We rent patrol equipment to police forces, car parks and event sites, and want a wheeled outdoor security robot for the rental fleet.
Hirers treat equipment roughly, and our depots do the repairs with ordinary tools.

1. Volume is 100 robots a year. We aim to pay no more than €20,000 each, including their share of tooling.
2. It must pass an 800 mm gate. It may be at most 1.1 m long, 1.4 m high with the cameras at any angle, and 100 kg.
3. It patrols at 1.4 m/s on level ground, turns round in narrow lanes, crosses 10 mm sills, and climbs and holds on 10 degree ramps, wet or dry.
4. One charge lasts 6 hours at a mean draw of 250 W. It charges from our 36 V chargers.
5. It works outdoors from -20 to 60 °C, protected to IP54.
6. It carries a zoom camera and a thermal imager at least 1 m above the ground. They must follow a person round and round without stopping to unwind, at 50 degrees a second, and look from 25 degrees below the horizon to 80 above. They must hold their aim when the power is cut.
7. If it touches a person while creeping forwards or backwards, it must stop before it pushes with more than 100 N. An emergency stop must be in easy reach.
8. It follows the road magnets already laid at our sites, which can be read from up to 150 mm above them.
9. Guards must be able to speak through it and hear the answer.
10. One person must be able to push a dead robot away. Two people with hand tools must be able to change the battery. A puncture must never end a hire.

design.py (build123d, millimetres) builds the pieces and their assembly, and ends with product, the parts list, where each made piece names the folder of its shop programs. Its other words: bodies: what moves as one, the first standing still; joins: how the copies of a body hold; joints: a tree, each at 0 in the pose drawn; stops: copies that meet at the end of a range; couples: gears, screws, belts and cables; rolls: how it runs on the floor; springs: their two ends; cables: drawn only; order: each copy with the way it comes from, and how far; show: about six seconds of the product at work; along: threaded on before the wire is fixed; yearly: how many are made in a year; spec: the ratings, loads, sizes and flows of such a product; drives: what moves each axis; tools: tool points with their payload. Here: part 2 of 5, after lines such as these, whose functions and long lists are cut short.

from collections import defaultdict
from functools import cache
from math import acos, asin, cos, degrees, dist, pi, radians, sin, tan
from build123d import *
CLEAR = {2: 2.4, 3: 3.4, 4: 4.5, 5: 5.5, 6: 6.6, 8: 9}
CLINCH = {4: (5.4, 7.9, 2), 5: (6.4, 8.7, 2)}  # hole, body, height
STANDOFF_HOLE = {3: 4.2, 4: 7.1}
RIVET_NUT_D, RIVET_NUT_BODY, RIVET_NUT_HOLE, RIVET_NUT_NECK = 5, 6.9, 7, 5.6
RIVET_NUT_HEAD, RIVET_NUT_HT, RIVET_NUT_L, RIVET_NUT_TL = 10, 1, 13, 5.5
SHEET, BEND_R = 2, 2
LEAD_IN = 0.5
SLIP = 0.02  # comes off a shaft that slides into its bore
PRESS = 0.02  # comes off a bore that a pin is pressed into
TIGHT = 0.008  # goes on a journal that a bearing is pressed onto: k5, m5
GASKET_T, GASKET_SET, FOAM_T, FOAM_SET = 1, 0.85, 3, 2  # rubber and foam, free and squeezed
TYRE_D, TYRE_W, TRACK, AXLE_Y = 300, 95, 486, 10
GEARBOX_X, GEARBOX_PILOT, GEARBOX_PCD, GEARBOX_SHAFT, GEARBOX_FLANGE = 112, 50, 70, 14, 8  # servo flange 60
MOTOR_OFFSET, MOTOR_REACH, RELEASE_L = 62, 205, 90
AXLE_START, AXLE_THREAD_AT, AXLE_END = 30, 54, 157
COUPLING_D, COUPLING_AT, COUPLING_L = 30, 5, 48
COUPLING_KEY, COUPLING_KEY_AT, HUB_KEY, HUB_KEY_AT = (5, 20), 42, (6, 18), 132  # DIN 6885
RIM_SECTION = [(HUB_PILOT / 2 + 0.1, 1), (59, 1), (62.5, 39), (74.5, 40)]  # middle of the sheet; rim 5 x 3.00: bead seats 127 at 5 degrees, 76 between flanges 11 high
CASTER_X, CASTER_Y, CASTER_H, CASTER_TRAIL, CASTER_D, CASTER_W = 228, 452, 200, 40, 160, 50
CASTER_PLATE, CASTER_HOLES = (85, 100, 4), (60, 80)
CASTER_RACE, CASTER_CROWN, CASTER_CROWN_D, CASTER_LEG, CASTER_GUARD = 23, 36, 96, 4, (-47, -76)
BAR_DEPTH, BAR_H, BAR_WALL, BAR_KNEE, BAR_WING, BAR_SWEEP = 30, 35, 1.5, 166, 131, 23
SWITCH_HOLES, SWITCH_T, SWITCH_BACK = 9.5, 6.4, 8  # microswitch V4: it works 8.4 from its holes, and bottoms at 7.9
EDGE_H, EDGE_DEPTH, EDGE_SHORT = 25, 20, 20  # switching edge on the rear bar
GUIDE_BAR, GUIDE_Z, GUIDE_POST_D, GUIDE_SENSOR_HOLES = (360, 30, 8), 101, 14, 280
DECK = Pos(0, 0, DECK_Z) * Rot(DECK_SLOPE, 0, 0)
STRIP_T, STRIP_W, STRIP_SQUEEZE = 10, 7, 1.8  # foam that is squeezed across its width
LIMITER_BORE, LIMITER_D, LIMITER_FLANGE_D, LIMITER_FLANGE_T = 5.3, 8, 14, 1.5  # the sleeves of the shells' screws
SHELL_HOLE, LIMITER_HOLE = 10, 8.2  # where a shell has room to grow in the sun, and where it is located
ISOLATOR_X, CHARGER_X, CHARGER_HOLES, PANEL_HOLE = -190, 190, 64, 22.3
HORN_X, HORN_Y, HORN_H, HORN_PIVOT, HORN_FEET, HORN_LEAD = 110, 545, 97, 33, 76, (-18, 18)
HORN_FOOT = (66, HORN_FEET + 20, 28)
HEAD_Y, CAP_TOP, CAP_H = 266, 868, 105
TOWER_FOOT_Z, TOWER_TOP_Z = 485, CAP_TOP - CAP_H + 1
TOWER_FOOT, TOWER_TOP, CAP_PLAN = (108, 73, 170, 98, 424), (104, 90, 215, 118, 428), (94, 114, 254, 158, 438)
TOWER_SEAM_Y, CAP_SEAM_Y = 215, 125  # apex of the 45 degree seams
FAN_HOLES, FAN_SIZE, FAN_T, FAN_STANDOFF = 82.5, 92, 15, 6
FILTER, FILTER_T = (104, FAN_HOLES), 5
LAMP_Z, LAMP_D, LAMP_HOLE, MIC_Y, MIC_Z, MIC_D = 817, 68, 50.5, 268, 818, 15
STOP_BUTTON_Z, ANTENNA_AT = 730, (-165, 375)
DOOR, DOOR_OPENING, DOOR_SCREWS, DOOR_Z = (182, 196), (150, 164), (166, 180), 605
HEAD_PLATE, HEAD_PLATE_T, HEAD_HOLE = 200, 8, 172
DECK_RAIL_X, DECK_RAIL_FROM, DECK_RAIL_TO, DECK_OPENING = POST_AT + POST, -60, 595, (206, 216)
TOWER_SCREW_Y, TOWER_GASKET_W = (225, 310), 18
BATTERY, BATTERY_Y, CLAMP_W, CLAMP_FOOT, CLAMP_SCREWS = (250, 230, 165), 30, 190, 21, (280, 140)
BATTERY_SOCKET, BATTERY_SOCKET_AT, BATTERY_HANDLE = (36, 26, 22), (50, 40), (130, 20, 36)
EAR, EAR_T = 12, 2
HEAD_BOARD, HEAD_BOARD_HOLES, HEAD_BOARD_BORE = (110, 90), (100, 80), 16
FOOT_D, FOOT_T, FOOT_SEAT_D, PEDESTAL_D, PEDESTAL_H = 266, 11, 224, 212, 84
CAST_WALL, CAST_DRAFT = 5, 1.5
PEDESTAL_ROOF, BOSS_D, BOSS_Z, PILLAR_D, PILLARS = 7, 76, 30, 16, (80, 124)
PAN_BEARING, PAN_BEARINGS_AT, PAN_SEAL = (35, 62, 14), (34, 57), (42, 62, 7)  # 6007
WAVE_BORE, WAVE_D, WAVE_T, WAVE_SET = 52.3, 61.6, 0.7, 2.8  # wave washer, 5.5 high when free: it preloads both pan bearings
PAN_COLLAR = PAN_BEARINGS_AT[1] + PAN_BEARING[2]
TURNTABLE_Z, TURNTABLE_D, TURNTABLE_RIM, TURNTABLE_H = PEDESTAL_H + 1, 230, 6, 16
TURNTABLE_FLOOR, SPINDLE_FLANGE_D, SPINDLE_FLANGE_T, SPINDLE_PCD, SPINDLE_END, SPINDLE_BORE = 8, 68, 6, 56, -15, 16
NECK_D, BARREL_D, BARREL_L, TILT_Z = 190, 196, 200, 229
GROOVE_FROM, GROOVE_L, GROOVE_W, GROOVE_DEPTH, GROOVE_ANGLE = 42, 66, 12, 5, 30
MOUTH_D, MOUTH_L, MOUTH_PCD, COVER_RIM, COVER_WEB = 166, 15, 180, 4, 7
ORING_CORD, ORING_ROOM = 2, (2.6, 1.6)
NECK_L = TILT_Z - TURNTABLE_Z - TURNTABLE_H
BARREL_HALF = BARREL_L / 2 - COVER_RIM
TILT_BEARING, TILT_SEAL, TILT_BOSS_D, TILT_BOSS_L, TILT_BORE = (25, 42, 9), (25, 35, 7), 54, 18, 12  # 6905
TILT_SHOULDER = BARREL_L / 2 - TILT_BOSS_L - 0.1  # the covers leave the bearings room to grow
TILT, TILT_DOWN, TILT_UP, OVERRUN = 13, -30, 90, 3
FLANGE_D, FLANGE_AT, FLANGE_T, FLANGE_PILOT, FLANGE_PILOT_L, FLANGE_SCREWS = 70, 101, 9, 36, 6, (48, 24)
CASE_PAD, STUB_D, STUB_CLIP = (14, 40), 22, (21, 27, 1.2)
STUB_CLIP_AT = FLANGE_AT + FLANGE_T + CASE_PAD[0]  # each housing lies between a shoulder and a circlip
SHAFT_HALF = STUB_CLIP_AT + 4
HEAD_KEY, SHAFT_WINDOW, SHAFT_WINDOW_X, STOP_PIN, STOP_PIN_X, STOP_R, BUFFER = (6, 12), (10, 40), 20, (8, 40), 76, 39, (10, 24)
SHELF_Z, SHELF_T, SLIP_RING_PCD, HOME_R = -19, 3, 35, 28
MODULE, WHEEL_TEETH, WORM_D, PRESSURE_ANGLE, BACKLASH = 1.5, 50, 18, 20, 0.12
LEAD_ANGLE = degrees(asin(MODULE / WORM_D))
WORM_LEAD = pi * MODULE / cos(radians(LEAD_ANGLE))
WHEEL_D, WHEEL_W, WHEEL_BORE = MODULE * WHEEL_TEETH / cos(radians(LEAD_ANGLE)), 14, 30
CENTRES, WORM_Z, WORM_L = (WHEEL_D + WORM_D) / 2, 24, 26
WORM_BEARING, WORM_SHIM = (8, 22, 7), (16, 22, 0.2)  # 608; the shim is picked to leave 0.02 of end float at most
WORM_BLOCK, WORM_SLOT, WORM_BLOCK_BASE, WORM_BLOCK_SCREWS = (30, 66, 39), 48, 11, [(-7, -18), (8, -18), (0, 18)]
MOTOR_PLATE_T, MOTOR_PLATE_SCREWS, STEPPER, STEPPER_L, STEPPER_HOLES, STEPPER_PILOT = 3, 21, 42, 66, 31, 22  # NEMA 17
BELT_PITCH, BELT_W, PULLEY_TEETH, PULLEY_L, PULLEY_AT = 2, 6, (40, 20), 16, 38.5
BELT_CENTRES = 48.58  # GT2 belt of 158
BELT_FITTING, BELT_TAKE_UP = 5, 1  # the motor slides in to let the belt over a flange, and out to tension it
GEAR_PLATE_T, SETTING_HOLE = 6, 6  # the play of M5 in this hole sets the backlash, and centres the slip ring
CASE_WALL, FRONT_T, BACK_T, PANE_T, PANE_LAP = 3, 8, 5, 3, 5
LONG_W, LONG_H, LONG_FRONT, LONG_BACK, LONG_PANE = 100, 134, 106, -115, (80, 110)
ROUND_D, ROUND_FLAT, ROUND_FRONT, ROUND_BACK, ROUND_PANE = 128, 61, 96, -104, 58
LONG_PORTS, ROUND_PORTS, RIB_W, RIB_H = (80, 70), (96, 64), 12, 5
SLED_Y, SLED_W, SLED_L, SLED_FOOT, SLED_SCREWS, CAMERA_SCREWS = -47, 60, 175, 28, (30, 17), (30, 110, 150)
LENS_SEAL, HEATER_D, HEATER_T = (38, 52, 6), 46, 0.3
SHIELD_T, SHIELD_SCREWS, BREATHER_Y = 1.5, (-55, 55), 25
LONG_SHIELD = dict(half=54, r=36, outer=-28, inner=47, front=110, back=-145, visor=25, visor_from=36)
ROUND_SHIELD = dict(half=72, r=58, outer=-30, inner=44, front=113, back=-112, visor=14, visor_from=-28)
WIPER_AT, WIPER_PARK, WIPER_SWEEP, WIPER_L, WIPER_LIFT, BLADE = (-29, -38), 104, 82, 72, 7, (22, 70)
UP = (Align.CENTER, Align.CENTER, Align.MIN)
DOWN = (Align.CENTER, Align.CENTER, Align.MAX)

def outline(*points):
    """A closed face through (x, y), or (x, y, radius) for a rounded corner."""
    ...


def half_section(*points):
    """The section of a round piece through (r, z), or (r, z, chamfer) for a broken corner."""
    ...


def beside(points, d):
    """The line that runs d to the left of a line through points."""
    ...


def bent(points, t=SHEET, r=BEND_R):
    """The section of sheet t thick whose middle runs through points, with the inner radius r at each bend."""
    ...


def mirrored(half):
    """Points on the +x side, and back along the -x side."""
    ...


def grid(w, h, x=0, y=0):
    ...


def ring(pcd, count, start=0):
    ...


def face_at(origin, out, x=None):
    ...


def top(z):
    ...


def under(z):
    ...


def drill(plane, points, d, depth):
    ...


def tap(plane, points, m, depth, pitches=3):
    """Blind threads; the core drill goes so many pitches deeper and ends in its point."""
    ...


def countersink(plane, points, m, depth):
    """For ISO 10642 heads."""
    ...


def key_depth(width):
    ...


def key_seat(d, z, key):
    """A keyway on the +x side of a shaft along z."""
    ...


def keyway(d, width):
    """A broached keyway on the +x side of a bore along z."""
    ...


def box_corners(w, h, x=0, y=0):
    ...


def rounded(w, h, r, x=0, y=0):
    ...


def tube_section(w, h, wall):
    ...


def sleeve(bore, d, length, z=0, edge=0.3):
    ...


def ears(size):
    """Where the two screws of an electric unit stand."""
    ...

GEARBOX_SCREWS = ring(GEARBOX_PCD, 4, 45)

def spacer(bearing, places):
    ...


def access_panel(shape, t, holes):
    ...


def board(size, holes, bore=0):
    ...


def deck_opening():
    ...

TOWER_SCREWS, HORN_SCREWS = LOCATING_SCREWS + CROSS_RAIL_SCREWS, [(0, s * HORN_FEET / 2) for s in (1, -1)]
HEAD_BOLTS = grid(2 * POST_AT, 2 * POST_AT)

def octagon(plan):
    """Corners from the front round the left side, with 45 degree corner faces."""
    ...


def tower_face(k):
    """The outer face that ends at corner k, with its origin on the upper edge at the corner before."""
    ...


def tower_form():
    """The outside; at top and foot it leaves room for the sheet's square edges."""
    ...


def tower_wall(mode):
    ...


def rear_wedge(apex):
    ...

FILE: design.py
STOP_BUTTON_PLANE, DOOR_PLANE = [Plane(tower_face(4).location * Pos(TOWER_TOP[3], z - TOWER_TOP_Z)) for z in (STOP_BUTTON_Z, DOOR_Z)]
FRONT_STOP_PLANE = Plane(tower_face(0).location * Pos(TOWER_TOP[1], STOP_BUTTON_Z - TOWER_TOP_Z))
DOOR_HOLES = [(i * DOOR_SCREWS[0] / 2, j * DOOR_SCREWS[1] / 2) for i in (-1, 0, 1) for j in (-1, 0, 1) if i or j]


def make_tower_back():
    with BuildPart() as tower:
        add(tower_wall(Mode.INTERSECT))
        drill(STOP_BUTTON_PLANE, [(0, 0)], PANEL_HOLE, 2 * SHEET)
        extrude(DOOR_PLANE * rounded(*DOOR_OPENING, 10), 2 * SHEET, both=True, mode=Mode.SUBTRACT)
        drill(DOOR_PLANE, DOOR_HOLES, CLINCH[4][0], 2 * SHEET)
    return tower.part


def make_tower_door():
    """Behind it lie computer, router, fan and both filters."""
    return access_panel(rounded(*DOOR, 10), SHEET, DOOR_HOLES)


def make_door_gasket():
    return access_panel(rounded(*DOOR, 10) - rounded(*DOOR_OPENING, 10), GASKET_T, DOOR_HOLES)


def make_tower_sole():
    """Drawn square to the deck; it follows the tower's lower edge."""
    seat = tower_form().faces().sort_by(Axis.Z)[0].moved(DECK.inverse())
    with BuildPart() as sole:
        extrude(Pos(0, 0, -seat.center().Z) * seat, SHEET, (0, 0, 1))
        extrude(deck_opening(), SHEET, mode=Mode.SUBTRACT)
        drill(top(SHEET), TOWER_SCREWS, CLEAR[5], SHEET)
    return sole.part


def make_tower_gasket():
    with BuildPart() as gasket:
        extrude(rounded(*[size + 2 * TOWER_GASKET_W for size in DECK_OPENING], 10 + TOWER_GASKET_W, 0, HEAD_Y) - deck_opening(), FOAM_T)
        drill(top(FOAM_T), TOWER_SCREWS, LIMITER_HOLE, FOAM_T)
    return gasket.part


def make_horn_gasket():
    with BuildPart() as gasket:
        with BuildSketch():
            add(rounded(*HORN_FOOT))
            with Locations(HORN_LEAD):
                SlotOverall(7, 3, rotation=90, mode=Mode.SUBTRACT)  # closes round the two leads
        extrude(amount=FOAM_T)
        drill(top(FOAM_T), HORN_SCREWS, LIMITER_HOLE, FOAM_T)
    return gasket.part


def make_vent_filter():
    """Open-cell foam behind a vent: it lets air through, and keeps spray and dust out."""
    with BuildPart() as mat:
        extrude(rounded(*FILTER, 4), FILTER_T)
        drill(top(FILTER_T), grid(FAN_HOLES, FAN_HOLES), STANDOFF_HOLE[4] + 0.4, FILTER_T)
    return mat.part


def plan_inside(plan, inset):
    corners = octagon(plan)
    return beside([corners[-1], *corners, corners[0]], inset)[1:-1]


def make_tower_collar():
    """Closes the gap between the tower and its cap."""
    with BuildPart() as collar:
        extrude(outline(*[(*p, BEND_R) for p in plan_inside(CAP_PLAN, SHEET + 0.5)]), SHEET)
        extrude(outline(*[(*p, 10) for p in plan_inside(TOWER_TOP, 10)]), SHEET, mode=Mode.SUBTRACT)
    return collar.part


def make_cap_seal():
    """Closed-cell EPDM on the collar; its edge presses on the inside of the cap."""
    with BuildPart() as seal:
        extrude(outline(*[(*p, BEND_R + STRIP_SQUEEZE) for p in plan_inside(CAP_PLAN, SHEET - STRIP_SQUEEZE)]), STRIP_T)
        extrude(outline(*[(*p, BEND_R) for p in plan_inside(CAP_PLAN, SHEET - STRIP_SQUEEZE + STRIP_W)]), STRIP_T, mode=Mode.SUBTRACT)
    return seal.part


def cap_band(mode):
    with BuildPart() as band:
        extrude(outline(*[(*p, BEND_R + SHEET) for p in octagon(CAP_PLAN)]) - outline(*[(*p, BEND_R) for p in plan_inside(CAP_PLAN, SHEET)]), CAP_H - SHEET)
        extrude(rear_wedge(CAP_SEAM_Y), CAP_H, mode=mode)
    return band.part


CAP_Z = CAP_TOP - CAP_H
LAMP_PLANE = face_at((0, CAP_PLAN[0], LAMP_Z - CAP_Z), (0, -1, 0), (1, 0, 0))
MIC_PLANES = [face_at((s * CAP_PLAN[2], MIC_Y, MIC_Z - CAP_Z), (s, 0, 0)) for s in (1, -1)]


def make_cap_front():
    with BuildPart() as band:
        add(cap_band(Mode.SUBTRACT))
        drill(LAMP_PLANE, [(0, 0)], LAMP_HOLE, SHEET)
        for plane in MIC_PLANES:
            drill(plane, [(0, 0)], 12.2, SHEET)
    return band.part


def make_cap_back():
    return cap_band(Mode.INTERSECT)


def make_cap_lid():
    with BuildPart() as lid:
        extrude(outline(*[(*p, BEND_R + SHEET) for p in octagon(CAP_PLAN)]), SHEET)
        drill(top(SHEET), [(0, HEAD_Y)], HEAD_HOLE, SHEET)
        drill(top(SHEET), [(x, y + HEAD_Y) for x, y in HEAD_BOLTS], CLEAR[8], SHEET)
        drill(top(SHEET), [ANTENNA_AT], 12.2, SHEET)
    return lid.part


# ======== Head: pedestal and pan axis

def drafted(height):
    return height * tan(radians(CAST_DRAFT))


def pedestal_form(stock=0):
    """The outside as cast, with stock on its flat faces."""
    outer, d, more, foot = PEDESTAL_D / 2, drafted(PEDESTAL_H - FOOT_T) / 2, drafted(stock), FOOT_T + 2
    with BuildPart() as form:
        revolve(Plane.XZ * outline((0, -stock), (FOOT_D / 2 + more, -stock), (FOOT_D / 2 - drafted(foot), foot), (outer + d, foot, 4),
                                   (outer - d - more, PEDESTAL_H + stock), (0, PEDESTAL_H + stock)), Axis.Z)
    return form.part


def pedestal_room(stock=0):
    """The inside as cast, round the bearings' boss and four pillars."""
    roof, inner, d, low = PEDESTAL_H - PEDESTAL_ROOF, PEDESTAL_D / 2 - CAST_WALL, drafted(PEDESTAL_H - FOOT_T) / 2, BOSS_Z - stock
    foot = lambda r: [(0, low), (r - drafted(stock), low), (r + drafted(roof - BOSS_Z), roof, 3), (r + 6, roof)]
    pillar = Solid.revolve(Plane.XZ * outline(*foot(PILLAR_D / 2), (PILLAR_D / 2 + 6, roof + 1), (0, roof + 1)), 360, Axis.Z)
    with BuildPart() as room:
        revolve(Plane.XZ * outline(*foot(BOSS_D / 2)[:3], (inner - d, roof, 4), (inner + d + drafted(10), -10), (0, -10)), Axis.Z)
        add([Pos(*p) * pillar for p in grid(*PILLARS)], mode=Mode.SUBTRACT)
    return room.part


def make_pedestal():
    bore, seat, clip = PAN_BEARING[1] / 2, PAN_BEARINGS_AT[0], PAN_COLLAR + WAVE_SET + 2
    with BuildPart() as pedestal:
        add(pedestal_form())
        add(pedestal_room(), mode=Mode.SUBTRACT)
        revolve(half_section((0, 0), (bore - 3, 0), (bore - 3, seat), (bore, seat), (bore, clip - 2.15),
                             (32.5, clip - 2.15), (32.5, clip), (bore, clip),  # DIN 472 groove
                             (bore, PEDESTAL_H - LEAD_IN), (bore + LEAD_IN, PEDESTAL_H), (0, PEDESTAL_H)), Axis.Z, mode=Mode.SUBTRACT)
        revolve(sleeve(FOOT_SEAT_D, FOOT_D + 10, 10, FOOT_T), Axis.Z, mode=Mode.SUBTRACT)  # the screws' seat
        tap(under(BOSS_Z), grid(*PILLARS), 5, 12)
        drill(top(FOOT_T), HEAD_BOLTS, CLEAR[8], FOOT_T)
    return pedestal.part


def make_pedestal_gasket():
    with BuildPart() as gasket:
        Cylinder(FOOT_D / 2 - 1, GASKET_T, align=UP)
        Hole(PEDESTAL_D / 2 - 3)
        drill(top(GASKET_T), HEAD_BOLTS, CLEAR[8], GASKET_T)
    return gasket.part


PAN_WORM_Z = BOSS_Z - GEAR_PLATE_T - WORM_Z
SPINDLE_SEAT = TURNTABLE_Z + TURNTABLE_FLOOR
SLIP_RING_GRIP = SPINDLE_END + 3


def make_pan_spindle():
    seat, track, journal, nut = (WHEEL_BORE - SLIP) / 2, (PAN_SEAL[0] - SLIP) / 2, PAN_BEARING[0] / 2, PAN_BEARINGS_AT[0]
    low, high, crown = PAN_WORM_Z - WHEEL_W / 2, PAN_WORM_Z + WHEEL_W / 2, SPINDLE_SEAT + SPINDLE_FLANGE_T
    with BuildPart() as spindle:
        revolve(half_section((SPINDLE_BORE / 2, SPINDLE_END, LEAD_IN), (seat, SPINDLE_END, LEAD_IN),
                             (seat, low - 1.6), (14.3, low - 1.6), (14.3, low), (seat, low),  # DIN 471 groove
                             (seat, high), (journal - 1.2, high), (journal - 1.2, nut - 12), (journal, nut - 11),  # M35 x 1.5
                             (journal, nut - 2), (journal - 1.2, nut - 2), (journal - 1.2, nut + 1), (journal + TIGHT / 2, nut + 1),
                             (journal + TIGHT / 2, PAN_COLLAR), (track, PAN_COLLAR, 1), (track, SPINDLE_SEAT), (SPINDLE_FLANGE_D / 2, SPINDLE_SEAT, LEAD_IN),
                             (SPINDLE_FLANGE_D / 2, crown, LEAD_IN), (SPINDLE_BORE / 2, crown, 1)), Axis.Z)
        key_seat(WHEEL_BORE, PAN_WORM_Z, HEAD_KEY)
        drill(top(crown), ring(SPINDLE_PCD, 6), CLEAR[4], SPINDLE_FLANGE_T)
        drill(face_at((0, WHEEL_BORE / 2, SLIP_RING_GRIP), (0, 1, 0)), [(0, 0)], 3, WHEEL_BORE / 2)
    return spindle.part


def make_pan_spacer():
    return spacer(PAN_BEARING, PAN_BEARINGS_AT)


MOUTH_SCREWS = ring(MOUTH_PCD, 6, 30)
SPIGOT = (MOUTH_D - 3 * SLIP) / 2


def make_turntable():
    edge, crown = TURNTABLE_D / 2, TURNTABLE_H + 4
    with BuildPart() as table:
        revolve(half_section((PAN_SEAL[0] / 2, 0, LEAD_IN), (edge, 0, LEAD_IN), (edge, TURNTABLE_RIM), (NECK_D / 2 + 1, TURNTABLE_H), (SPIGOT, TURNTABLE_H), (SPIGOT, crown, LEAD_IN),
                             (SPIGOT - 4, crown, LEAD_IN), (SPIGOT - 4, TURNTABLE_FLOOR), (PAN_SEAL[0] / 2, TURNTABLE_FLOOR, LEAD_IN)), Axis.Z)
        drill(top(TURNTABLE_FLOOR), ring(SPINDLE_PCD, 6), 4, TURNTABLE_FLOOR)
        drill(top(TURNTABLE_FLOOR), grid(*HEAD_BOARD_HOLES), 3, TURNTABLE_FLOOR)
        countersink(under(0), MOUTH_SCREWS, 4, TURNTABLE_H)
    return table.part


def make_head_board():
    return board(HEAD_BOARD, HEAD_BOARD_HOLES, HEAD_BOARD_BORE)


def make_gear_plate():
    """Carries the pan drive on two pillars of the pedestal."""
    inner, outer, end = CENTRES - WORM_BLOCK[0] / 2, CENTRES + WORM_BLOCK[0] / 2, PILLARS[1] / 2 + 8
    with BuildPart() as plate:
        extrude(outline((inner, -end, 4), (PILLARS[0] / 2 + 8, -end, 6), (outer, -WORM_BLOCK[1] / 2, 6), (outer, WORM_BLOCK[1] / 2, 6), (PILLARS[0] / 2 + 8, end, 6), (inner, end, 4)), -GEAR_PLATE_T)
        drill(top(0), [(PILLARS[0] / 2, s * PILLARS[1] / 2) for s in (1, -1)], SETTING_HOLE, GEAR_PLATE_T)
        drill(top(0), [(CENTRES + x, y) for x, y in WORM_BLOCK_SCREWS], CLEAR[4], GEAR_PLATE_T)
    return plate.part


def make_slip_ring_bracket():
    x, leg, foot, shelf = -PILLARS[0] / 2, -PILLARS[0] / 2 - 14, BOSS_Z - SHELF_T / 2, SHELF_Z - SHELF_T / 2
    with BuildPart() as bracket:
        extrude(Plane.XZ * bent([(x + 8, foot), (leg, foot), (leg, shelf), (23, shelf)], SHELF_T, SHELF_T), 24, both=True)
        extrude(top(BOSS_Z) * rounded(16, PILLARS[1] + 16, 4, x), -SHELF_T)
        drill(top(BOSS_Z), [(x, s * PILLARS[1] / 2) for s in (1, -1)], SETTING_HOLE, SHELF_T)
        drill(top(SHELF_Z), [(0, 0)], 23, SHELF_T)
        drill(top(SHELF_Z), [*ring(SLIP_RING_PCD, 3), (-HOME_R, 10)], 3, SHELF_T)
    return bracket.part


# ======== Worm drive

def worm_blank():
    tip, neck, journal, stub = WORM_D / 2 + MODULE, 6.5, (WORM_BEARING[0] + TIGHT) / 2, (WORM_BEARING[0] - SLIP) / 2
    near, far, end = -WORM_SLOT / 2, WORM_BLOCK[1] / 2 - WORM_BEARING[2] - WORM_SHIM[2], PULLEY_AT + PULLEY_L
    with BuildPart() as blank:
        revolve(half_section((0, near - WORM_BEARING[2]), (journal, near - WORM_BEARING[2], LEAD_IN), (journal, near), (neck - 0.5, near), (neck, near + 0.5), (neck, -WORM_L / 2, 0.5),
                             (tip, -WORM_L / 2, 1.5), (tip, WORM_L / 2, 1.5), (neck, WORM_L / 2, 0.5), (neck, far - 0.5), (neck - 0.5, far), (journal, far),
                             (journal, far + WORM_BEARING[2]), (stub, far + WORM_BEARING[2] + 0.5), (stub, end, LEAD_IN), (0, end)), Axis.Z)
    return blank.part


def worm_gap(r):
    """Half the width of the thread's gap."""
    return WORM_LEAD / 4 + (r - WORM_D / 2) * tan(radians(PRESSURE_ANGLE))


def make_worm():
    """Right hand, single start; the pulley sits at +z."""
    out, root = WORM_D / 2 + MODULE + 0.5, WORM_D / 2 - 1.25 * MODULE
    groove = Solid.sweep(half_section((root, -worm_gap(root)), (out, -worm_gap(out)), (out, worm_gap(out)), (root, worm_gap(root))),
                         Wire([Edge.make_helix(WORM_LEAD, WORM_LEAD, WORM_D / 2)]), is_frenet=True)
    with BuildPart() as worm:
        add(worm_blank())
        for turn in range(-4, 4):
            add(Pos(0, 0, turn * WORM_LEAD) * groove, mode=Mode.SUBTRACT)
        with Locations((WORM_BEARING[0] / 2 - 0.5, 0, PULLEY_AT + PULLEY_L - 8)):  # flat for the pulley's screw
            Box(2, 10, 10, align=(Align.MIN, Align.CENTER, Align.MIN), mode=Mode.SUBTRACT)
    return worm.part


def wheel_outline():
    """Involute teeth, one of them on +x."""
    pitch, angle = WHEEL_D / 2, radians(PRESSURE_ANGLE)
    base, tip, root = pitch * cos(angle), pitch + MODULE, pitch - 1.25 * MODULE
    involute = lambda a: tan(a) - a
    half = lambda r: pi / 2 / WHEEL_TEETH - BACKLASH / WHEEL_D + involute(angle) - involute(acos(base / r))
    at = lambda r, a: (r * cos(a), r * sin(a))
    edges = []
    for k in range(WHEEL_TEETH):
        middle, following = 2 * pi * k / WHEEL_TEETH, 2 * pi * (k + 1) / WHEEL_TEETH
        rising, falling = [[at(r, middle + s * half(r)) for r in (root, pitch, tip)] for s in (-1, 1)]
        edges += [Edge.make_three_point_arc(*rising), Edge.make_line(rising[2], falling[2]), Edge.make_three_point_arc(*falling[::-1]), Edge.make_line(falling[0], at(root, following - half(root)))]
    return Face(Wire(edges))


MAGNET = (6, 3)


def make_worm_wheel():
    """At 8 N m one tooth bears 930 MPa; greased bronze on a hardened worm takes about 1000 in point contact."""
    # Hobbed straight through at the worm's lead angle, without a throat
    twist = degrees(WHEEL_W * tan(radians(LEAD_ANGLE)) / WHEEL_D)
    with BuildPart() as wheel:
        loft([Pos(0, 0, s * WHEEL_W / 2) * Rot(0, 0, s * twist) * wheel_outline() for s in (-1, 1)], ruled=True)
        revolve(half_section((0, -WHEEL_W / 2), (WHEEL_BORE / 2 + LEAD_IN, -WHEEL_W / 2), (WHEEL_BORE / 2, LEAD_IN - WHEEL_W / 2), (WHEEL_BORE / 2, WHEEL_W / 2 - LEAD_IN),
                             (WHEEL_BORE / 2 + LEAD_IN, WHEEL_W / 2), (0, WHEEL_W / 2)), Axis.Z, mode=Mode.SUBTRACT)
        keyway(WHEEL_BORE, HEAD_KEY[0])
        r = (MAGNET[0] + 0.1) / 2
        pocket = Solid.revolve(half_section((0, 0), (r, 0), (r, -MAGNET[1]), (0, -MAGNET[1] - 0.6 * r)), 360, Axis.Z)
        add(Pos(-HOME_R, 0, WHEEL_W / 2) * pocket, mode=Mode.SUBTRACT)
    return wheel.part


WORM_BLOCK_END = face_at((0, WORM_BLOCK[1] / 2, WORM_Z), (0, 1, 0), (-1, 0, 0))


def make_worm_block():
    width, length, height = WORM_BLOCK
    with BuildPart() as block:
        Box(width, length, height, align=UP)
        with Locations((0, 0, WORM_BLOCK_BASE)):
            Box(width, WORM_SLOT, height, align=UP, mode=Mode.SUBTRACT)
        drill(WORM_BLOCK_END, [(0, 0)], WORM_BEARING[1], length / 2 + WORM_SLOT / 2 + WORM_BEARING[2])
        drill(WORM_BLOCK_END, [(0, 0)], WORM_BEARING[1] - 4, length)
        drill(WORM_BLOCK_END, grid(MOTOR_PLATE_SCREWS, MOTOR_PLATE_SCREWS), 3, (length - WORM_SLOT) / 2)
        drill(top(WORM_BLOCK_BASE), WORM_BLOCK_SCREWS, 4, WORM_BLOCK_BASE)
    return block.part


def make_motor_plate():
    """Shuts the worm's bearing in; its slots tension the belt."""
    narrow, wide = WORM_BLOCK[0] / 2, STEPPER / 2
    slot, slot_y = BELT_FITTING + BELT_TAKE_UP, BELT_CENTRES + (BELT_TAKE_UP - BELT_FITTING) / 2
    with BuildPart() as plate:
        extrude(outline(*mirrored([(narrow, -narrow, 2), (narrow, narrow + 2, 3), (wide, BELT_CENTRES - wide - 2, 3), (wide, BELT_CENTRES + wide + 1, 3)])), MOTOR_PLATE_T)
        with BuildSketch():
            Circle(8)
            with Locations(*grid(MOTOR_PLATE_SCREWS, MOTOR_PLATE_SCREWS)):
                Circle(CLEAR[3] / 2)
            with Locations((0, slot_y)):
                SlotCenterToCenter(slot, STEPPER_PILOT + 0.4, rotation=90)
            with Locations(*grid(STEPPER_HOLES, STEPPER_HOLES, 0, slot_y)):
                SlotCenterToCenter(slot, CLEAR[3], rotation=90)
        extrude(amount=MOTOR_PLATE_T, mode=Mode.SUBTRACT)
    return plate.part


# ======== T-body and tilt axis, drawn about the tilt axis

MOUTHS = [face_at((BARREL_HALF, 0, 0), (1, 0, 0), (0, 1, 0)), face_at((-BARREL_HALF, 0, 0), (-1, 0, 0), (0, -1, 0)), under(-NECK_L)]
BARREL_SCREWS = ring(MOUTH_PCD, 6)
GROOVES = [face_at((x, s * (BARREL_D / 2 * cos(radians(GROOVE_ANGLE)) - GROOVE_DEPTH), z), (0, s, 0), (1, 0, 0))
           for s in (1, -1) for x, z in grid(2 * GROOVE_FROM + GROOVE_L, BARREL_D * sin(radians(GROOVE_ANGLE)))]


def t_body_form(stock=0):
    """The outside as cast, with stock on its three mouths."""
    with BuildPart() as form:
        Cylinder(BARREL_D / 2, 2 * (BARREL_HALF + stock), rotation=(0, 90, 0))
        Cylinder(NECK_D / 2, NECK_L + stock, align=DOWN)
        for plane in GROOVES:
            extrude(plane * rounded(GROOVE_L, GROOVE_W - 1, 3), 20, taper=-3, mode=Mode.SUBTRACT)
    return form.part


def t_body_room(mouth=MOUTH_D, reach=0):
    """The inside; the wall follows the grooves."""
    half = BARREL_HALF - MOUTH_L
    with BuildPart() as room:
        Cylinder(BARREL_D / 2 - CAST_WALL, 2 * half, rotation=(0, 90, 0))
        fillet(room.edges().filter_by(GeomType.CIRCLE), 4)
        with BuildSketch(top(MOUTH_L - NECK_L)):
            Circle(NECK_D / 2 - CAST_WALL)
            Rectangle(2 * half, NECK_D, mode=Mode.INTERSECT)
        extrude(amount=NECK_L - MOUTH_L)
        for plane in GROOVES:
            extrude(plane.offset(-CAST_WALL) * rounded(GROOVE_L + 2 * CAST_WALL, GROOVE_W + 2 * CAST_WALL - 1, 7), 30, mode=Mode.SUBTRACT)
        Cylinder(mouth / 2, 2 * (BARREL_HALF + reach), rotation=(0, 90, 0))
        with Locations((0, 0, -NECK_L - reach)):
            Cylinder(mouth / 2, MOUTH_L + reach + 1, align=UP)
    return room.part


def make_t_body():
    with BuildPart() as body:
        add(t_body_form())
        add(t_body_room(reach=1), mode=Mode.SUBTRACT)
        for mouth, screws in zip(MOUTHS, (BARREL_SCREWS, BARREL_SCREWS, ring(MOUTH_PCD, 6, 30))):
            drill(mouth, [(0, 0)], MOUTH_D + 2 * ORING_ROOM[0], ORING_ROOM[1])
            tap(mouth, screws, 4, 10.5)
    return body.part


def end_cover():
    """Its outer face lies at z = 0, its boss points to -z."""
    bore, seal = TILT_BEARING[1] / 2, TILT_SEAL[1] / 2
    with BuildPart() as cover:
        revolve(half_section((seal, 0, LEAD_IN), (BARREL_D / 2, 0, 1), (BARREL_D / 2, -COVER_RIM), (SPIGOT, -COVER_RIM), (SPIGOT, -COVER_WEB, LEAD_IN),
                             (TILT_BOSS_D / 2, -COVER_WEB), (TILT_BOSS_D / 2, -TILT_BOSS_L, LEAD_IN), (bore, -TILT_BOSS_L, LEAD_IN), (bore, TILT_BEARING[2] - TILT_BOSS_L), (seal, TILT_BEARING[2] - TILT_BOSS_L)), Axis.Z)
        countersink(top(0), BARREL_SCREWS, 4, COVER_RIM)
    return cover.part


DRIVE_COVER_SCREWS = [(y, CENTRES + x) for x, y in WORM_BLOCK_SCREWS]
STOP_MARGIN = degrees(asin((STOP_PIN[0] + BUFFER[0]) / 2 / STOP_R))
BUFFER_ANGLES = (-TILT_DOWN + OVERRUN + STOP_MARGIN, -TILT_UP - OVERRUN - STOP_MARGIN)
LIMIT_ANGLES = (-TILT_DOWN, -TILT_UP)


def polar(r, angle):
    return r * cos(radians(angle)), r * sin(radians(angle))


def make_drive_cover():
    with BuildPart() as cover:
        add(end_cover())
        drill(top(0), DRIVE_COVER_SCREWS, CLEAR[4], COVER_WEB)
    return cover.part


def make_idle_cover():
    with BuildPart() as cover:
        add(end_cover())
        drill(top(0), [polar(STOP_R, a) for a in BUFFER_ANGLES], 4, COVER_WEB)
        tap(under(-COVER_WEB), [polar(STOP_R + 10, -a) for a in LIMIT_ANGLES], 3, 3.8)
    return cover.part


TILT_WORM_X = COVER_WEB + WORM_Z - BARREL_L / 2
FLANGE_KEY_AT = FLANGE_AT + (FLANGE_T + FLANGE_PILOT_L) / 2


def make_tilt_shaft():
    """Along z; the keys lie on +x, which points up when the cameras are level."""
    journal, track, stub, seat = (TILT_BEARING[0] + TIGHT) / 2, (TILT_BEARING[0] - SLIP) / 2, (STUB_D - SLIP) / 2, (WHEEL_BORE - SLIP) / 2
    step, collar, clip = TILT_SHOULDER + TILT_BEARING[2], TILT_WORM_X - WHEEL_W / 2, TILT_WORM_X + WHEEL_W / 2
    end = [(seat, TILT_SHOULDER, LEAD_IN), (journal, TILT_SHOULDER), (journal, step), (track, step + 0.5), (track, FLANGE_AT, 0.3), (stub, FLANGE_AT),
           (stub, STUB_CLIP_AT), (STUB_CLIP[0] / 2, STUB_CLIP_AT), (STUB_CLIP[0] / 2, STUB_CLIP_AT + 1.3), (stub, STUB_CLIP_AT + 1.3),  # DIN 471 groove
           (stub, SHAFT_HALF, 1), (TILT_BORE / 2, SHAFT_HALF, 1)]
    with BuildPart() as shaft:
        revolve(half_section(*[(r, -z, *edge) for r, z, *edge in end[::-1]], (seat, collar - 3), (seat + 2.5, collar - 3), (seat + 2.5, collar), (seat, collar),
                             (seat, clip), (14.3, clip), (14.3, clip + 1.6), (seat, clip + 1.6), *end), Axis.Z)  # DIN 471 groove
        key_seat(WHEEL_BORE, TILT_WORM_X, HEAD_KEY)
        for s in (1, -1):
            key_seat(STUB_D, s * FLANGE_KEY_AT, HEAD_KEY)
        extrude(face_at((0, 0, SHAFT_WINDOW_X), (-1, 0, 0), (0, 0, 1)) * rounded(*SHAFT_WINDOW[::-1], SHAFT_WINDOW[0] / 2), WHEEL_BORE, mode=Mode.SUBTRACT)  # the cables enter here
        drill(face_at((0, -WHEEL_BORE / 2, STOP_PIN_X), (0, -1, 0)), [(0, 0)], STOP_PIN[0] - PRESS, WHEEL_BORE / 2)
    return shaft.part


def make_tilt_flange():
    bore, pilot = STUB_D / 2, FLANGE_PILOT / 2 - SLIP
    with BuildPart() as flange:
        revolve(half_section((bore, 0, 0.3), (FLANGE_D / 2, 0, LEAD_IN), (FLANGE_D / 2, FLANGE_T, LEAD_IN), (pilot, FLANGE_T), (pilot, FLANGE_T + FLANGE_PILOT_L, LEAD_IN), (bore, FLANGE_T + FLANGE_PILOT_L, LEAD_IN)), Axis.Z)
        keyway(STUB_D, HEAD_KEY[0])
        countersink(under(0), grid(*FLANGE_SCREWS[::-1]), 5, FLANGE_T)
        for angle in (0, 90):  # set screws, which take up the play of key and bore
            plane = face_at((*polar(FLANGE_D / 2, angle), FLANGE_T / 2), (*polar(1, angle), 0))
            drill(plane, [(0, 0)], CLEAR[4], 10)
            drill(plane, [(0, 0)], 4, FLANGE_D / 2)
    return flange.part


# ======== Camera housings

def oval(w, h):
    return rounded(w, h, w / 2)


def long_outline(inset=0):
    return oval(LONG_W - 2 * inset, LONG_H - 2 * inset)


def round_outline(inset=0):
    with BuildSketch() as sketch:
        Circle(ROUND_D / 2 - inset)
        split(bisect_by=Plane.YZ.offset(ROUND_FLAT - inset), keep=Keep.BOTTOM)
    return sketch.face()


def case_section(shape, height, pad_x, ports, sled):
    """Extruded section: wall, flange pad, screw bosses, sunshield rib and the slots of the sled. sled is 1 if it lies low, -1 if high."""
    slot_y = sled * (SLED_Y - SHEET / 2)
    with BuildSketch() as section:
        add(shape())
        add(shape(CASE_WALL), mode=Mode.SUBTRACT)
        with Locations((pad_x, 0)):
            Rectangle(2 * CASE_PAD[0], CASE_PAD[1])
        with Locations(*grid(*ports)):
            Circle(6)
        for s in (1, -1):
            with Locations((s * (SLED_W / 2 + 7), slot_y)):
                Rectangle(20, 8)
        with Locations((0, slot_y)):
            Rectangle(SLED_W + 0.6, SHEET + 0.4, mode=Mode.SUBTRACT)
        add(shape(), mode=Mode.INTERSECT)
        fillet([v for v in section.vertices() if any(abs(dist((v.X, v.Y), p) - 6) < 1e-4 for p in grid(*ports)) and shape(CASE_WALL).outer_wire().distance_to(v) < 1e-4], 1)
        with Locations((0, height / 2 - CASE_WALL - 6)):
            Rectangle(RIB_W, CASE_WALL + 6 + RIB_H, align=(Align.CENTER, Align.MIN))
    return section.face()


def long_section():
    return case_section(long_outline, LONG_H, -LONG_W / 2, LONG_PORTS, 1)


def round_section():
    return case_section(round_outline, ROUND_D, ROUND_FLAT, ROUND_PORTS, -1)


SHAFT_PORT = [(STUB_D + 0.5, CASE_PAD[0]), (STUB_D + 2 * ORING_ROOM[1], FLANGE_PILOT_L + ORING_ROOM[0]), (FLANGE_PILOT, FLANGE_PILOT_L + 0.2)]  # shaft, O-ring, flange's pilot


def case_tube(section, height, pad_x, ports, back, front):
    """No screw hole breaks through to the inside."""
    start, side = back + BACK_T + GASKET_SET, face_at((pad_x, 0, 0), (pad_x, 0, 0), (0, 0, 1))
    with BuildPart() as tube:
        extrude(top(start) * section, front - FRONT_T - start, (0, 0, 1))
        for d, depth in SHAFT_PORT:
            drill(side, [(0, 0)], d, depth)
        tap(side, grid(*FLANGE_SCREWS), 5, 8.5)
        tap(under(start), grid(*ports), 4, 10)
        tap(face_at((0, height / 2 + RIB_H, 0), (0, 1, 0), (0, 0, 1)), [(z, 0) for z in SHIELD_SCREWS], 4, 8)
    return tube.part

def make_long_tube():
    return case_tube(long_section(), LONG_H, -LONG_W / 2, LONG_PORTS, LONG_BACK, LONG_FRONT)


def make_round_tube():
    return case_tube(round_section(), ROUND_D, ROUND_FLAT, ROUND_PORTS, ROUND_BACK, ROUND_FRONT)


PANE_BED = PANE_T + 0.1


def make_long_front():
    w, h = LONG_PANE
    with BuildPart() as front:
        extrude(long_outline(), -FRONT_T)
        extrude(oval(w + 2, h + 2), -PANE_BED, mode=Mode.SUBTRACT)
        extrude(oval(w - 2 * PANE_LAP, h - 2 * PANE_LAP), -FRONT_T, mode=Mode.SUBTRACT)
    return front.part


def make_round_front():
    with BuildPart() as front:
        extrude(round_outline(), FRONT_T, (0, 0, -1))
        drill(top(0), [(0, 0)], ROUND_PANE + 2, PANE_BED)
        drill(top(0), [(0, 0)], ROUND_PANE - 2 * PANE_LAP, FRONT_T)
        drill(top(0), [WIPER_AT], 10.2, FRONT_T)
    return front.part


def case_back(shape, ports, sled):
    with BuildPart() as back:
        extrude(shape, BACK_T, (0, 0, 1))
        drill(top(BACK_T), grid(*ports), CLEAR[4], BACK_T)
        drill(top(BACK_T), [(s * SLED_SCREWS[0] / 2, sled * (SLED_Y + SLED_SCREWS[1])) for s in (1, -1)], CLEAR[4], BACK_T)
        drill(top(BACK_T), [(0, sled * BREATHER_Y)], 12, BACK_T)  # breather
    return back.part


def make_long_back():
    return case_back(long_outline(), LONG_PORTS, 1)


def make_round_back():
    return case_back(round_outline(), ROUND_PORTS, -1)


def case_gasket(shape, ports):
    with BuildPart() as gasket:
        with BuildSketch():
            add(shape())
            add(shape(5), mode=Mode.SUBTRACT)
            with Locations(*grid(*ports)):
                Circle(5.5)
                Circle(CLEAR[4] / 2, mode=Mode.SUBTRACT)
            add(shape(), mode=Mode.INTERSECT)
        extrude(amount=GASKET_T)
    return gasket.part


def make_long_gasket():
    return case_gasket(long_outline, LONG_PORTS)


def make_round_gasket():
    return case_gasket(round_outline, ROUND_PORTS)


def make_camera_sled():
    """Its foot lies on z = 0, the camera stands on y = 0."""
    with BuildPart() as sled:
        extrude(Plane.YZ * bent([(SLED_FOOT, SHEET / 2), (-SHEET / 2, SHEET / 2), (-SHEET / 2, SLED_L)]), SLED_W / 2 - 5, both=True)
        extrude(Plane.XZ * rounded(SLED_W, SLED_L - 12, 2, 0, SLED_L / 2 + 6), SHEET)
        drill(top(SHEET), [(s * SLED_SCREWS[0] / 2, SLED_SCREWS[1]) for s in (1, -1)], CLINCH[4][0], SHEET)
        drill(Plane.XZ.offset(SHEET), [(s * CAMERA_SCREWS[0] / 2, z) for s in (1, -1) for z in CAMERA_SCREWS[1:]], CLEAR[3], SHEET)
    return sled.part


def make_lens_seal():
    """Foam between the thermal imager's lens and the window, which would mirror the warm lamp into it."""
    bore, d, length = LENS_SEAL
    with BuildPart() as seal:
        Cylinder(d / 2, length, align=UP)
        Hole(bore / 2)
    return seal.part


def sunshield(height, side, half, r, outer, inner, front, back, visor, visor_from):
    """An inverted U with a visor; side is the outboard one. The inboard rear corner is cut away to pass the turntable."""
    y, x = height / 2 + RIB_H + SHIELD_T, half + SHIELD_T / 2
    with BuildPart() as form:
        extrude(top(back) * outline((x, outer), (x, y, r + SHIELD_T), (-x, y, r + SHIELD_T), (-x, outer)), front + visor - back)
        extrude(Plane.YZ * outline((outer - 1, front), (visor_from, front), (y - 6, front + visor), (outer - 1, front + visor + 1)), side * (x + 1), mode=Mode.SUBTRACT)
        extrude(Plane.YZ * outline((outer - 1, back), (inner + 16, back), (inner, back + 40), (inner, front + visor), (outer - 1, front + visor)), -side * (x + 1), mode=Mode.SUBTRACT)
    skin = [f for f in form.faces() if f.geom_type == GeomType.CYLINDER or abs(abs(f.center().X) - x) < 1e-6 or abs(f.center().Y - y) < 1e-6]
    with BuildPart() as shield:
        add(Solid.thicken(Shell(skin), -SHIELD_T))
        drill(face_at((0, y, 0), (0, 1, 0), (0, 0, 1)), [(z, 0) for z in SHIELD_SCREWS], CLEAR[4], SHIELD_T)
    return shield.part


def make_long_sunshield():
    return sunshield(LONG_H, 1, **LONG_SHIELD)


def make_round_sunshield():
    return sunshield(ROUND_D, -1, **ROUND_SHIELD)


def wiper_hole(play=0):
    """Across the flats of the wiper's spindle."""
    with BuildSketch() as hole:
        Circle(2.5 + play)
        Rectangle(6, 3.5 + 2 * play, mode=Mode.INTERSECT)
    return hole.face()


def make_wiper_arm():
    with BuildPart() as arm:
        with BuildSketch():
            Circle(6)
            with Locations((WIPER_L / 2, 0)):
                SlotOverall(WIPER_L, 5)
            add(wiper_hole(0.05), mode=Mode.SUBTRACT)
        extrude(amount=SHIELD_T)
    return arm.part


# ======== Standard parts

def cap_screw(m, length):
    d, key = {2: (3.8, 1.5), 3: (5.5, 2.5), 4: (7, 3), 5: (8.5, 4), 6: (10, 5), 8: (13, 6)}[m]
    with BuildPart() as screw:
        revolve(half_section((0, -length), (m / 2, -length, 0.12 * min(m, 5)), (m / 2, 0), (d / 2, 0), (d / 2, m, m / 10), (0, m)), Axis.Z)
        extrude(top(m) * hexagon(key), -0.55 * m, mode=Mode.SUBTRACT)
    return screw.part


def button_screw(m, length):
    r, high = 0.95 * m, 0.55 * m
    with BuildPart() as screw:
        revolve(half_section((0, -length), (m / 2, -length, 0.12 * min(m, 5)), (m / 2, 0), (r, 0), (r, 0.15 * high), (0.9 * r, 0.4 * high), (0.4 * r, high), (0, high)), Axis.Z)
        extrude(top(high) * hexagon(0.6 * m), -0.6 * high, mode=Mode.SUBTRACT)
    return screw.part


def countersunk_screw(m, length):
    with BuildPart() as screw:
        revolve(half_section((0, -length), (m / 2, -length, m / 10), (m / 2, -0.62 * m), (1.12 * m, 0), (0, 0)), Axis.Z)
        extrude(hexagon(0.6 * m), -0.44 * m, mode=Mode.SUBTRACT)
    return screw.part


def set_screw(m, length):
    with BuildPart() as screw:
        revolve(half_section((0, -length), (m / 2, -length, 0.12 * m), (m / 2, 0), (0, 0)), Axis.Z)
        extrude(hexagon(m / 2), -m / 2, mode=Mode.SUBTRACT)
    return screw.part


def hexagon(flats):
    return outline(*ring(flats / cos(pi / 6), 6))


def plain_nut(m, flats, height):
    with BuildPart() as nut:
        extrude(hexagon(flats), height)
        Hole(m / 2)
    return nut.part


def lock_nut(m, flats, height, crown):
    with BuildPart() as nut:
        extrude(hexagon(flats), height)
        with Locations((0, 0, height)):
            Cone(0.47 * flats, 0.4 * flats, crown - height, align=UP)
        Hole(m / 2)
    return nut.part


def slotted_nut(m, d, height):
    with BuildPart() as nut:
        revolve(half_section((m / 2, 0), (m / 2 + 3.5, 0), (d / 2, 1.5), (d / 2, height), (m / 2, height)), Axis.Z)
        with PolarLocations(d / 2, 4):
            Box(4, 4, height, align=UP, mode=Mode.SUBTRACT)
    return nut.part


def clinch_nut(m):
    hole, d, height = CLINCH[m]
    with BuildPart() as nut:
        revolve(half_section((m / 2, -0.9), (hole / 2, -0.9), (hole / 2, 0), (d / 2, 0), (d / 2, height), (m / 2, height)), Axis.Z)
    return nut.part


def plain_ring(bore, d, length):
    with BuildPart() as part:
        Cylinder(d / 2, length, align=UP)
        if bore:
            Hole(bore / 2)
    return part.part


def make_rivet_nut_nut():
    with BuildPart() as nut:
        Cylinder(RIVET_NUT_HEAD / 2, RIVET_NUT_HT, align=(Align.CENTER, Align.CENTER, Align.MIN))
        Cylinder(RIVET_NUT_BODY / 2, RIVET_NUT_L - RIVET_NUT_HT, align=(Align.CENTER, Align.CENTER, Align.MAX))
        chamfer(nut.faces().sort_by(Axis.Z)[0].edges(), 0.4)
        with Locations((0, 0, (RIVET_NUT_HT - RIVET_NUT_L) / 2 - 0.3)):
            with PolarLocations(RIVET_NUT_BODY / 2, 24):  # straight knurl
                Box(0.3, 0.06 * RIVET_NUT_BODY, RIVET_NUT_L - RIVET_NUT_HT - 0.6, mode=Mode.SUBTRACT)
        Cylinder(RIVET_NUT_D / 2, 3 * RIVET_NUT_L, mode=Mode.SUBTRACT)
        with Locations((0, 0, RIVET_NUT_HT - RIVET_NUT_L + RIVET_NUT_TL)):  # the neck that folds
            Cylinder(RIVET_NUT_NECK / 2, RIVET_NUT_L, align=(Align.CENTER, Align.CENTER, Align.MIN), mode=Mode.SUBTRACT)
    return nut.part


def bearing_ring(size, outer):
    bore, d, width = size
    r = bore / 2 + 0.16 * (d - bore)
    track = lambda play: [(r + play, 0.7 * width - play), (0.93 * r + play, 0.7 * width - play), (0.93 * r + play, 0.3 * width + play), (r + play, 0.3 * width + play)]
    with BuildPart() as race:
        revolve(half_section((r + 0.3, 0), (d / 2, 0, 0.3), (d / 2, width, 0.3), (r + 0.3, width), *track(SLIP)) if outer else half_section((r, 0), (bore / 2, 0), (bore / 2, width), (r, width), *track(0)), Axis.Z)
    return race.part


def shaft_seal(size):
    """The air side lies on z = 0."""
    r, outer, width = size[0] / 2, size[1] / 2, size[2]
    with BuildPart() as seal:
        revolve(half_section((r + 0.8, 0), (outer, 0, 0.4), (outer, width), (outer - 1.2, width), (outer - 1.2, 1.4), (r + 2, 1.4), (r + 2, width - 1), (r + 0.8, width - 1), (r, width - 2.4), (r + 0.8, 2)), Axis.Z)
    return seal.part


def make_wave_washer():
    crest = (WAVE_SET - WAVE_T) / 2
    rims = [Edge.make_spline([(*polar(d / 2, a), crest * (1 + cos(radians(3 * a)))) for a in range(0, 360, 10)], periodic=True) for d in (WAVE_BORE, WAVE_D)]
    with BuildPart() as washer:
        extrude(Face.make_surface_from_curves(*rims), WAVE_T, (0, 0, 1))
    return washer.part


def circlip(bore, d, t):
    with BuildPart() as clip:
        add(plain_ring(bore, d, t))
        Box(d, d / 8, t, align=(Align.MIN, Align.CENTER, Align.MIN), mode=Mode.SUBTRACT)
    return clip.part


def parallel_key(key):
    """Lies along z, with its underside on x = 0."""
    with BuildPart() as part:
        extrude(face_at((0, 0, 0), (1, 0, 0), (0, 0, 1)) * rounded(key[1], key[0], key[0] / 2), key[0])
    return part.part


def o_ring(bore):
    with BuildPart() as part:
        Torus((bore + ORING_CORD) / 2, ORING_CORD / 2)
    return part.part


def make_cable_gland():
    """M16; its sealing ring lies on z = 0."""
    with BuildPart() as gland:
        revolve(half_section((0, -7), (8, -7, 0.7), (8, 0), (9.5, 0), (9.5, 1), (8, 1), (8, 14.7), (9.1, 14.7), (9.1, 23, 2.5), (0, 23)), Axis.Z)
        for start, end in ((1, 5.5), (6.5, 14.7)):
            extrude(top(start) * hexagon(19), end - start)
        Hole(5)
    return gland.part


def flanged_sleeve(length):
    """Its flange lies on z = 0."""
    with BuildPart() as limiter:
        Cylinder(LIMITER_FLANGE_D / 2, LIMITER_FLANGE_T, align=UP)
        Cylinder(LIMITER_D / 2, length, align=DOWN)
        Hole(LIMITER_BORE / 2)
    return limiter.part


def tube_plug():
    with BuildPart() as plug:
        extrude(rounded(BAR_DEPTH, BAR_H, BAR_WALL + 0.5), 3)
        extrude(tube_section(BAR_DEPTH - 2 * BAR_WALL, BAR_H - 2 * BAR_WALL, 2), -12)
    return plug.part


def rubber_mount(d, height, stud, tapped):
    with BuildPart() as mount:
        Cylinder(d / 2, height, align=UP)
        Cylinder(2, stud, align=DOWN)
        if tapped:
            drill(top(height), [(0, 0)], 4, 7)
    return mount.part


def hex_standoff(height):
    with BuildPart() as standoff:
        extrude(hexagon(5.5), height)
        Cylinder(1.5, 6, align=DOWN)
        drill(top(height), [(0, 0)], 3, 7)
    return standoff.part


# ======== Bought units

def make_drive_motor():
    """The output points along +z from the gearbox's face; the motor lies along +x."""
    along = face_at((0, 0, -MOTOR_OFFSET), (1, 0, 0), (0, 1, 0))
    with BuildPart() as unit:
        extrude(rounded(60, 60, 1), -GEARBOX_FLANGE)
        Cylinder(GEARBOX_PILOT / 2 - SLIP, 3, align=UP)
        Cylinder(29, MOTOR_OFFSET + 29, align=DOWN)
        extrude(along * rounded(40, 40, 20), 44)
        extrude(along.offset(44) * rounded(60, 60, 8), MOTOR_REACH - 74)
        extrude(along.offset(MOTOR_REACH - 30) * rounded(54, 54, 27), 30)  # brake and encoder
        with Locations((MOTOR_REACH - 8, 0, -MOTOR_OFFSET)):  # the brake's release lever, reached from behind the tyre
            Cylinder(3, RELEASE_L, align=UP)
            with Locations((0, 0, RELEASE_L)):
                Cylinder(7, 24)
        drill(top(0), GEARBOX_SCREWS, 5, GEARBOX_FLANGE)
        drill(top(3), [(0, 0)], 17.1, 28)
    return unit.part


def make_drive_motor_shaft():
    with BuildPart() as shaft:
        revolve(half_section((0, -25), (8.5, -25), (8.5, COUPLING_AT - 0.3), (GEARBOX_SHAFT / 2 - SLIP / 2, COUPLING_AT - 0.3), (GEARBOX_SHAFT / 2 - SLIP / 2, AXLE_START - 2, LEAD_IN), (0, AXLE_START - 2)), Axis.Z)
        add(Pos(GEARBOX_SHAFT / 2 - key_depth(COUPLING_KEY[0]), 0, 16) * parallel_key(COUPLING_KEY))
    return shaft.part


def make_tyre():
    seat = beside(RIM_SECTION, -SHEET / 2)
    crown, half = TYRE_D / 2, TYRE_W / 2
    with BuildPart() as tyre:
        with BuildSketch(Plane.XZ):
            with BuildLine():
                lip = seat[3]
                bead = [seat[1], (seat[2][0] - 0.2, seat[2][1] - 2.5), (seat[2][0] + 2.5, seat[2][1] + 0.2), lip]
                Polyline(*[(r, -z) for r, z in bead[::-1]], *bead[1:])
                Spline(lip, (85, half - 3.5), (105, half), (132, half - 3), (146, 29), (crown, 0), (146, -29), (132, 3 - half), (105, -half), (85, 3.5 - half), (lip[0], -lip[1]))
            make_face()
        revolve(axis=Axis.Z)
    return tyre.part


def make_caster_plate():
    with BuildPart() as plate:
        extrude(rounded(*CASTER_PLATE[:2], 10), -CASTER_PLATE[2])
        Cylinder(36, CASTER_RACE - 10, align=DOWN)
        Cylinder(10, CASTER_CROWN - 1, align=DOWN)
        drill(top(0), grid(*CASTER_HOLES), CLEAR[8], CASTER_PLATE[2])
    return plate.part


def make_caster_fork():
    axle, inner, (front, low) = CASTER_D / 2 - CASTER_H, CASTER_W / 2 + 7, CASTER_GUARD
    with BuildPart() as fork:
        revolve(half_section((10.05, 10 - CASTER_RACE), (38, 10 - CASTER_RACE, 1), (38, -CASTER_RACE), (CASTER_CROWN_D / 2, -CASTER_RACE, 3), (CASTER_CROWN_D / 2, -CASTER_CROWN), (10.05, -CASTER_CROWN)), Axis.Z)
        leg = outline((-30, -CASTER_RACE - 3), (CASTER_TRAIL - 10, axle - 18, 16), (CASTER_TRAIL + 20, axle - 18, 16), (CASTER_TRAIL + 6, -50, 60), (30, -CASTER_RACE - 3))
        for x in (inner, -inner - CASTER_LEG):
            extrude(Plane.YZ.offset(x) * leg, CASTER_LEG)
        extrude(Plane.YZ * bent([(-30, 2 - CASTER_CROWN), (front, 2 - CASTER_CROWN), (front, low + 14), (front + 12, low)], 3, 6), CASTER_W / 2 + 3, both=True)  # wheel guard
        with Locations(Pos(0, CASTER_TRAIL, axle) * Rot(0, 90, 0)):
            Cylinder(7.95, 2 * inner)
        for s in (1, -1):  # axle bolt and nut
            extrude(face_at((s * (inner + CASTER_LEG), CASTER_TRAIL, axle), (s, 0, 0)) * hexagon(17), 6)
    return fork.part


def make_caster_wheel():
    r, half = CASTER_D / 2, CASTER_W / 2
    side = [(8, half + 6.7), (18, half + 6.7, 2), (22, 10, 4), (48, 10, 4), (54, half, 3), (r, half, 20)]
    with BuildPart() as wheel:
        revolve(Plane.XZ * outline(*side, *[(p[0], -p[1], *p[2:]) for p in side[::-1]]), Axis.Z)
        for z in (-8, 6):  # tread grooves
            revolve(sleeve(CASTER_D - 4, CASTER_D + 2, 2, z), Axis.Z, mode=Mode.SUBTRACT)
    return wheel.part


def make_bumper_switch():
    """Its top lies on z = 0, its plunger points to +y."""
    with BuildPart() as switch:
        extrude(outline(*box_corners(20, 10, 0, 2.3)), -SWITCH_T)
        drill(top(0), [(s * SWITCH_HOLES / 2, 0) for s in (1, -1)], CLEAR[2], SWITCH_T)
    return switch.part


def make_bumper_switch_plunger():
    """In its rubber boot; the stop disc holds it in, so that a knock or a broken wire opens the circuit."""
    with BuildPart() as plunger:
        with Locations((0, 7.3, -SWITCH_T / 2)):
            Box(6, SWITCH_BACK - 7.3, 4.4, align=(Align.CENTER, Align.MIN, Align.CENTER))
    return plunger.part


def make_switching_edge():
    """A rubber profile that follows the bar's outer face."""
    reach = BAR_WING - EDGE_SHORT
    middle = mirrored([(BAR_KNEE + reach * cos(radians(BAR_SWEEP)), reach * sin(radians(BAR_SWEEP))), (BAR_KNEE, 0)])
    crest = beside(middle, BAR_DEPTH / 2 + EDGE_DEPTH)
    with BuildPart() as edge:
        extrude(top(-EDGE_H / 2) * outline(*beside(middle, BAR_DEPTH / 2), *crest[::-1]), EDGE_H)
        fillet([e for e in edge.edges().filter_by(Plane.XY) if all(min(dist((v.X, v.Y), p) for p in crest) < 0.01 for v in e.vertices())], 10)
    return edge.part


def make_guide_sensor():
    with BuildPart() as sensor:
        extrude(rounded(GUIDE_SENSOR_HOLES + 20, 22, 2), 16)
        drill(top(16), [(s * GUIDE_SENSOR_HOLES / 2, 0) for s in (1, -1)], CLEAR[4], 16)
    return sensor.part


def make_battery():
    high, (span, width, rise) = BATTERY[2], BATTERY_HANDLE
    with BuildPart() as pack:
        extrude(rounded(*BATTERY[:2], 6), BATTERY[2])
        chamfer(pack.edges().group_by(Axis.Z)[-1], 3)
        extrude(top(high) * rounded(*BATTERY_SOCKET[:2], 3, *BATTERY_SOCKET_AT), BATTERY_SOCKET[2])  # keyed power socket
        extrude(Plane.XZ * bent(mirrored([(span / 2, high), (span / 2, high + rise - 3)]), 6, 8), width / 2, both=True)  # handle
    return pack.part


def electric_unit(size, fins=False):
    """A case with two mounting ears and a keyed socket on top."""
    w, length, h = size
    with BuildPart() as unit:
        extrude(rounded(w, length, 3), h)
        extrude(rounded(min(w, 30), length + 2 * EAR, 3), EAR_T)
        if fins:
            with Locations((0, 8, h)):
                with GridLocations(8, 0, int(w // 8) - 1, 1):
                    Box(5, length - 26, 12, mode=Mode.SUBTRACT)
        extrude(top(h) * rounded(min(w - 10, 44), 10, 1, 0, 9 - length / 2), 8)
        drill(top(EAR_T), ears(size), CLEAR[4], EAR_T)
    return unit.part


def panel_unit(face_d, proud, thread, depth, dish=0):
    """A round unit for one hole in a panel, whose outside is z = 0."""
    front = [(face_d / 2 - dish, proud), (face_d / 2 - dish - 0.5, 0.5), (0, 0.5)] if dish else [(0, proud)]
    with BuildPart() as unit:
        revolve(half_section((0, -depth), (thread / 2, -depth), (thread / 2, 0), (face_d / 2, 0), (face_d / 2, proud, proud / 3), *front), Axis.Z)
    return unit.part


def make_lamp_lens():
    with BuildPart() as lens:
        with Locations((0, 0, 0.5)):
            Cylinder(LAMP_D / 2 - 4.6, 3, align=UP)
        with Locations(*[(*p, 3.5) for p in [(0, 0), *ring(37, 6, 30)]]):
            Cone(2.5, 7.5, 2.4, align=DOWN, mode=Mode.SUBTRACT)
    return lens.part


def make_stop_button():
    with BuildPart() as button:
        revolve(half_section((0, -45), (11, -45), (11, 0), (15, 0), (15, 8, 1), (9, 8), (9, 16), (20, 16), (20, 26, 5), (0, 28)), Axis.Z)
    return button.part


def make_isolator():
    with BuildPart() as switch:
        add(panel_unit(44, 6, 22, 42))
        extrude(top(6) * rounded(10, 40, 4), 14)
    return switch.part


def make_charging_contacts():
    with BuildPart() as block:
        extrude(rounded(CHARGER_HOLES + 16, 50, 5), 10)
        for s in (1, -1):
            extrude(top(10) * rounded(46, 12, 2, 0, s * 13), 3)
        drill(top(10), [(s * CHARGER_HOLES / 2, 0) for s in (1, -1)], CLEAR[4], 10)
    return block.part


def make_fan():
    with BuildPart() as fan:
        extrude(rounded(FAN_SIZE, FAN_SIZE, 5), FAN_T)
        Hole(FAN_SIZE / 2 - 2)
        Cylinder(16, FAN_T - 1, align=UP)
        with PolarLocations(0, 2, 45, 180):
            Box(FAN_SIZE, 4, 2, align=UP)
        with PolarLocations(29, 7):
            with Locations(Pos(0, 0, 8) * Rot(30, 0, 0)):
                Box(27.5, 15, 1)
        drill(top(FAN_T), grid(FAN_HOLES, FAN_HOLES), CLEAR[4], FAN_T)
    return fan.part


def make_horn_stand():
    with BuildPart() as stand:
        extrude(rounded(*HORN_FOOT), 3)
        revolve(half_section((0, 3), (19, 3), (13, 16), (11, HORN_PIVOT - 12), (0, HORN_PIVOT - 12)), Axis.Z)
        extrude(Plane.YZ * outline((-10, HORN_PIVOT - 14), (10, HORN_PIVOT - 14), (10, HORN_PIVOT + 10, 9), (-10, HORN_PIVOT + 10, 9)), 9, both=True)
        with Locations((0, 0, HORN_PIVOT - 11)):
            Box(8, 30, 30, align=UP, mode=Mode.SUBTRACT)
        drill(Plane.YZ.offset(9), [(0, HORN_PIVOT)], CLEAR[6], 18)
        drill(top(3), HORN_SCREWS, CLEAR[5], 3)
        drill(top(3), [HORN_LEAD], 9, 3)
    return stand.part
